Hand-over note: M8 hexagon flange nut

I visited a dealer in aluminium-profile framing for workbenches, guards and shelving. His customers bolt brackets and panels to the frames by hand, and want one nut that needs no separate washer. It is a cheap bulk item, and price decides the order. We plan 5 million a year.

What it must fit:
- Class 8.8 bolts, thread M8 x 1.25, tolerance 6H in the nut as delivered.
- Ordinary 13 mm spanners and sockets.
- Brackets with a 9 mm round hole, midway between two ribs that are 19 mm apart and 2 mm high. The nut seats between the ribs wherever the bolt sits in its hole.
- On the thickest panel the bolt's end stands 7.5 mm above the seat. It must reach at least the top of the nut.

What it must do:
- Match the bolts: strength class 8 to ISO 898-2.
- Take 25 N m from a spanner, which gives up to 18 kN of clamp force.
- Press on the soft bracket with no more than 150 MPa on average at that force.
- Leave anodised and acrylic faces unscored when a joint is undone.
- Start easily by hand, seat side first.
- Stay free of rust in a heated workshop with some condensation.
- Weigh 7 g at most, so that a carton of 2,000 stays under 15 kg.

The frames stand still, so no locking against vibration is asked for.

The maker is a fastener works with both forming machines and lathes. Two limits: its forming dies can end a section only on a level, not along a slope, and it has no automatic nut tapper, so threads are cut at a jig.

---

**What the joint asks of the nut**

Three loads matter.
- Clamping: 18 kN through the thread and out through the seat.
- Proof: class 8 asks 870 MPa on the M8 stress area of 36.6 mm², which is 31.8 kN. A class 8.8 bolt may break at 800 × 36.6 = 29.3 kN, so a nut that passes proof outlasts the weakest bolt allowed.
- Tightening: 25 N m on the hexagon.

The bolt's end limits the height to 7.5 mm, and the ribs limit the width to 19 mm. The bolt can sit 0.5 mm off centre in its hole.

**Fitting enough thread under 7.5 mm**

1. *One solid piece, 6.5 mm high.* A DIN 6923 flange nut is up to 8 mm high, so the bolt would end 0.5 mm below its top. The extra 1.5 mm also adds about 1.2 g, which breaks the 7 g limit. A captive washer loses too: class 8 wants a nut height of at least 0.8 d = 6.4 mm, and a 1.6 mm washer under that makes 8 mm. At 6.5 mm the bolt stands 1 mm proud. I keep to DIN 6923 for the widths across flats and corners and for the flange, but not for the height.

2. *Shallow lead-ins.* The top one is 8.6 mm across at 110°, with its mouth rounded at 0.8 mm. The seat's is 8.3 mm at 120°. Down to the 6.75 mm tapping hole they take about 0.65 and 0.45 mm, which leaves 5.4 mm of full thread. The seat's lead-in finds the bolt's tip, and it is narrower than the bracket's 9 mm hole, so it costs next to no seat area even with the bolt off centre.

3. *Hardness beside the thread: 220 HV or more.* The nut's thread shears over about 0.69 × π × 7.76 × 5.4 = 91 mm², so proof load gives 31,800 / 91 = 350 MPa. Steel of 220 HV has a tensile strength near 700 MPa and a shear strength near 420 MPa. Spreading of the nut uses up much of that gap. With the widest thread and the lowest nut I estimate stripping at about 33 kN, still to be tested. At the class's minimum of 200 HV the estimate is about 30 kN, which fails.

**A seat that spares soft brackets**

4. *Flange 16.4 mm across.* Edge radii of 0.2 mm leave a bearing circle of 16 mm. Over a 9 mm hole that is π/4 × (16² − 9²) = 137 mm², and 18,000 / 137 = 131 MPa. The standard's largest flange, 17.9 mm, would press less, but with the bolt off centre it would clear a rib by only 0.05 mm. This one clears by (19 − 16.4) / 2 − 0.5 = 0.8 mm.

5. *Plain, flat seat.* Serrations would resist loosening, but they bite into anodising and acrylic. The thread holds a static joint without them: its lead angle is atan(1.25 / (π × 7.19)) = 3.2°, against a friction angle of about 7° at a coefficient of 0.12.

6. *Rim 1.6 mm thick, rising at 20° to the hexagon.* At the flats the flange is 1.6 + 1.775 × tan 20° = 2.25 mm thick. At proof load about 16.5 kN presses outside the circle that touches the flats, 0.82 mm out on average. Bending there is 16,500 × 0.82 / (40.4 × 2.25² / 6) = about 400 MPa, against a tensile strength near 700 MPa if the flange is as hard as the thread zone. A 0.5 mm fillet blends the hexagon into the cone.

**A hexagon for common spanners**

7. *12.85 mm across flats.* This leaves 0.15 mm of play in a 13 mm spanner. Zinc adds under 0.02 mm.

8. *14.5 mm across rounded corners, with a 1.1 mm shoulder at the top.* Sharp corners would measure 14.84 mm and would not fill in a forming die. Full corner runs from 2.3 mm above the seat, over the fillet, to 5.4 mm, under the shoulder. That gives the spanner 3.1 mm, all of it above the bracket's 2 mm ribs.

**Forming 5 million a year**

9. *Cold heading from wire.* Turning from 17 mm bar with a 2 mm parting cut uses 227 × 8.5 = 1,930 mm³ for a nut of about 770 mm³, so 60% becomes chips. Heading wastes only the pierced web, a light trim and the tapping chips, and it hardens the steel.

10. *Cold-heading steel C10C.* It is cheap and ductile, and should reach class 8 by cold work alone, with no heat treatment. Stainless steel would resist rust better but costs too much for this trade. The price of C10C is that hardness depends on the forming, so every lot is checked.

11. *Barrel zinc, 5 to 8 microns, clear passivated.* The thread is tapped to 6G, which opens its pitch diameter by 0.028 mm. A 5 micron coat closes it by four times its thickness, 0.020 mm. An 8 micron coat would close it by 0.032 mm, but the sheltered thread takes less zinc than the outside. The 6H gauge after plating decides.

12. *An 8 sunk into the top face.* ISO 898-2 asks for a class mark, and a blank nut would miss it. The flat ring between the lead-in and the shoulder is 1.6 mm wide. It takes an 8 that is 2.2 mm high and 1.2 mm wide, laid along the ring and 0.2 mm deep, away from the seat. The last blow sinks it, at the cost of an engraved punch and its upkeep.

**Making**

- Shear a slug about 9 mm long from 11 mm wire.
- Four blows: square the ends; upset the hexagon and sink the first hollow; start the flange and the second hollow; coin the flange, the lead-ins and the 8.
- Trim lightly at the foot of the flats. The cone meets each flat in an arch 0.3 mm high, and these dies cannot end the hexagon along it. They give two small steps instead.
- Pierce the web, leaving the 6.75 mm hole.
- Tap right through at the jig. The bore is drawn plain at the thread's 8 mm major diameter.
- Tumble off the burrs, then plate.
- Gauge the thread; test hardness and proof load on samples.

No finished parts are bought in.

**Fitting**

- Put the bolt in the profile and lay the bracket or panel over it.
- Start the nut by hand, flange first, and run it down.
- See that it seats flat between the ribs, then tighten to the joint's torque. Boards, acrylic and light profiles need less than 25 N m.

**Check against the brief**

- Bolt reaches the top of the nut: met, 6.5 mm against 7.5 mm.
- Room between ribs: met, 0.8 mm clear with the bolt 0.5 mm off centre, and still about 0.5 mm with the thinnest bolt and the loosest thread.
- Seat pressure: met, 131 MPa on average, or about 132 MPa with the bolt off centre, against 150 MPa.
- Mass: met, 0.77 cm³ × 7.85 g/cm³ = 6.0 g against 7 g.
- 13 mm spanner: met, 12.85 mm across flats.
- 25 N m on the corners: to be tested.
- Class 8 strength: to be tested. The stripping margin is thin and rests on 220 HV.
- Class 8 marking: missed in part. The 8 is in the top face, but ISO 898-2 also asks for the maker's mark, which the model doesn't have. Before release, the works must give its sign, sized for the same flat ring, and the punch must sink it opposite the 8.
- Thread 6H as delivered: to be tested by gauge after plating.
- Easy start by hand: lead-in provided; to be tested.
- Unscored faces: plain seat and rounded rim; to be tested on acrylic and anodising.
- Rust: to be tested.
- Price: not costed.
- 5 million a year: open. Over 4,000 hours, two shifts, tapping must deliver a nut every 2.9 s. The jig is the bottleneck and may need several spindles.

One more trade-off stands: the nut is too low to be sold as DIN 6923. The foot of the flats is still open. The steps there have sharp roots where the design has a fillet, and the bending sum leaves that notch out. Before release the model must be redrawn with the steps, and the proof samples must come from these dies.

design.py (build123d, millimetres) builds the pieces and their assembly, and ends with product, the parts list, where each made piece names the folder of its shop programs. Its other words: bodies: what moves as one, the first standing still; order: each copy with the way it comes from, and how far; yearly: how many are made in a year; spec: the ratings, loads, sizes and flows of such a product.

FILE: design.py
"""M8 hexagon flange nut of the DIN 6923 kind: cold formed, tapped, zinc plated."""
from math import radians, tan

from build123d import *


# Thread
THREAD, PITCH = 8, 1.25  # M8-6H to ISO 965, right hand, right through; drawn plain at its major diameter
TOP_SINK_D, TOP_SINK_ANGLE = 8.6, 110  # lead-in to DIN 6923 (8 to 8.75 across, 90 to 120 degrees)
MOUTH_R = 0.8  # rounds that lead-in into the top face
SEAT_SINK_D, SEAT_SINK_ANGLE = 8.3, 120  # lead-in of the bearing face, shallow so as to take little thread

# Hexagon
HEIGHT = 6.5  # overall, as a DIN 934 nut: lower than the 8 of DIN 6923, but over the 0.8 d that class 8 needs
SPANNER = 13  # ISO 272
ACROSS_FLATS = SPANNER - 0.15  # stays within the 12.73 to 13 of DIN 6923 as formed and plated
ACROSS_CORNERS = 14.5  # 14.38 at least to DIN 6923
SHOULDER_R = 1.1  # rounds the six corners down from the top face
EDGE_R = 0.2  # edges of the flats and of the rim
MARK_R, MARK_DEPTH = 5.3, 0.2  # class mark, on the flat ring between lead-in and shoulder

# Flange
FLANGE_D = 16.4  # leaves a bearing circle of 16 (15.8 at least to DIN 6923); plain underneath
RIM = 1.6
SLOPE = 20  # 15 to 25 to DIN 6923; the cone runs up into each flat in an arch
ROOT_R = 0.5  # blend from the hexagon into the cone

PROOF_LOAD = 31800  # N, for M8 of class 8 to ISO 898-2


def cone_z(r):
    """Height of the flange's sloping top at radius r."""
    return RIM + (FLANGE_D / 2 - r) * tan(radians(SLOPE))


def make_flange_nut():
    with BuildPart() as nut:
        # Round body with its shoulder
        with BuildSketch(Plane.YZ) as body:
            Rectangle(ACROSS_CORNERS / 2, HEIGHT, align=Align.MIN)
            fillet(body.vertices().group_by(Axis.X)[-1].sort_by(Axis.Y)[-1], SHOULDER_R)
        revolve(axis=Axis.Z)

        # Six flats with soft edges
        with BuildSketch():
            RegularPolygon(ACROSS_FLATS / 2, 6, major_radius=False)
        extrude(amount=HEIGHT, mode=Mode.INTERSECT)
        fillet(nut.edges(Select.NEW).filter_by_position(Axis.Z, RIM, HEIGHT), EDGE_R)

        # Conical flange, blended into the flats
        with BuildSketch(Plane.YZ) as flange:
            Polygon((0, 0), (FLANGE_D / 2, 0), (FLANGE_D / 2, RIM), (0, cone_z(0)), align=None)
            fillet(flange.vertices().group_by(Axis.X)[-1], EDGE_R)
        revolve(axis=Axis.Z)
        fillet(nut.edges(Select.NEW), ROOT_R)

        # Threaded hole, countersunk from both faces
        with Locations(Plane.XY.offset(HEIGHT)):
            CounterSinkHole(THREAD / 2, TOP_SINK_D / 2, counter_sink_angle=TOP_SINK_ANGLE)
        fillet(nut.faces().sort_by(Axis.Z)[-1].inner_wires()[0].edges(), MOUTH_R)
        with Locations(-Plane.XY):
            CounterSinkHole(THREAD / 2, SEAT_SINK_D / 2, counter_sink_angle=SEAT_SINK_ANGLE)

        # Class mark: an 8 of two rings, sunk into the top face
        with BuildSketch(Plane.XY.offset(HEIGHT)):
            with Locations((MARK_R, -0.5), (MARK_R, 0.5)):
                Circle(0.6)
                Circle(0.35, mode=Mode.SUBTRACT)
        extrude(amount=-MARK_DEPTH, mode=Mode.SUBTRACT)
    return nut.part


if __name__ == "__main__":
    flange_nut = make_flange_nut()
    assembly = Compound(children=[
        Location((0, 0, 0)) * flange_nut,  # Flange nut-1
    ])

product = {
    "name": "M8 hexagon flange nut",
    "yearly": 5_000_000,
    "pieces": {
        "Flange nut": {
            "folder": "flange_nut",
            "material": "cold-heading steel C10C",  # class 8 by cold work alone: 220 HV or more beside the thread
            "finish": "zinc steel",
            "threads": [{"male": False, "d": THREAD, "pitch": PITCH, "from": [0, 0, 0], "to": [0, 0, HEIGHT]}],
        },
    },
    "bodies": {"nut": ["Flange nut-1"]},
    "order": [{"put": ["Flange nut-1"]}],
    "spec": {
        "size": [FLANGE_D, FLANGE_D, HEIGHT],
        "grams": 6,
        "mates": [["Flange nut-1", f"M{THREAD}"], ["Flange nut-1", f"spanner {SPANNER}"]],
        # The bolt pulls on the whole thread, given here as one force at its middle
        "loads": [{"on": "Flange nut-1", "newtons": PROOF_LOAD, "way": [0, 0, -1], "at": [0, 0, HEIGHT / 2]}],
    },
}
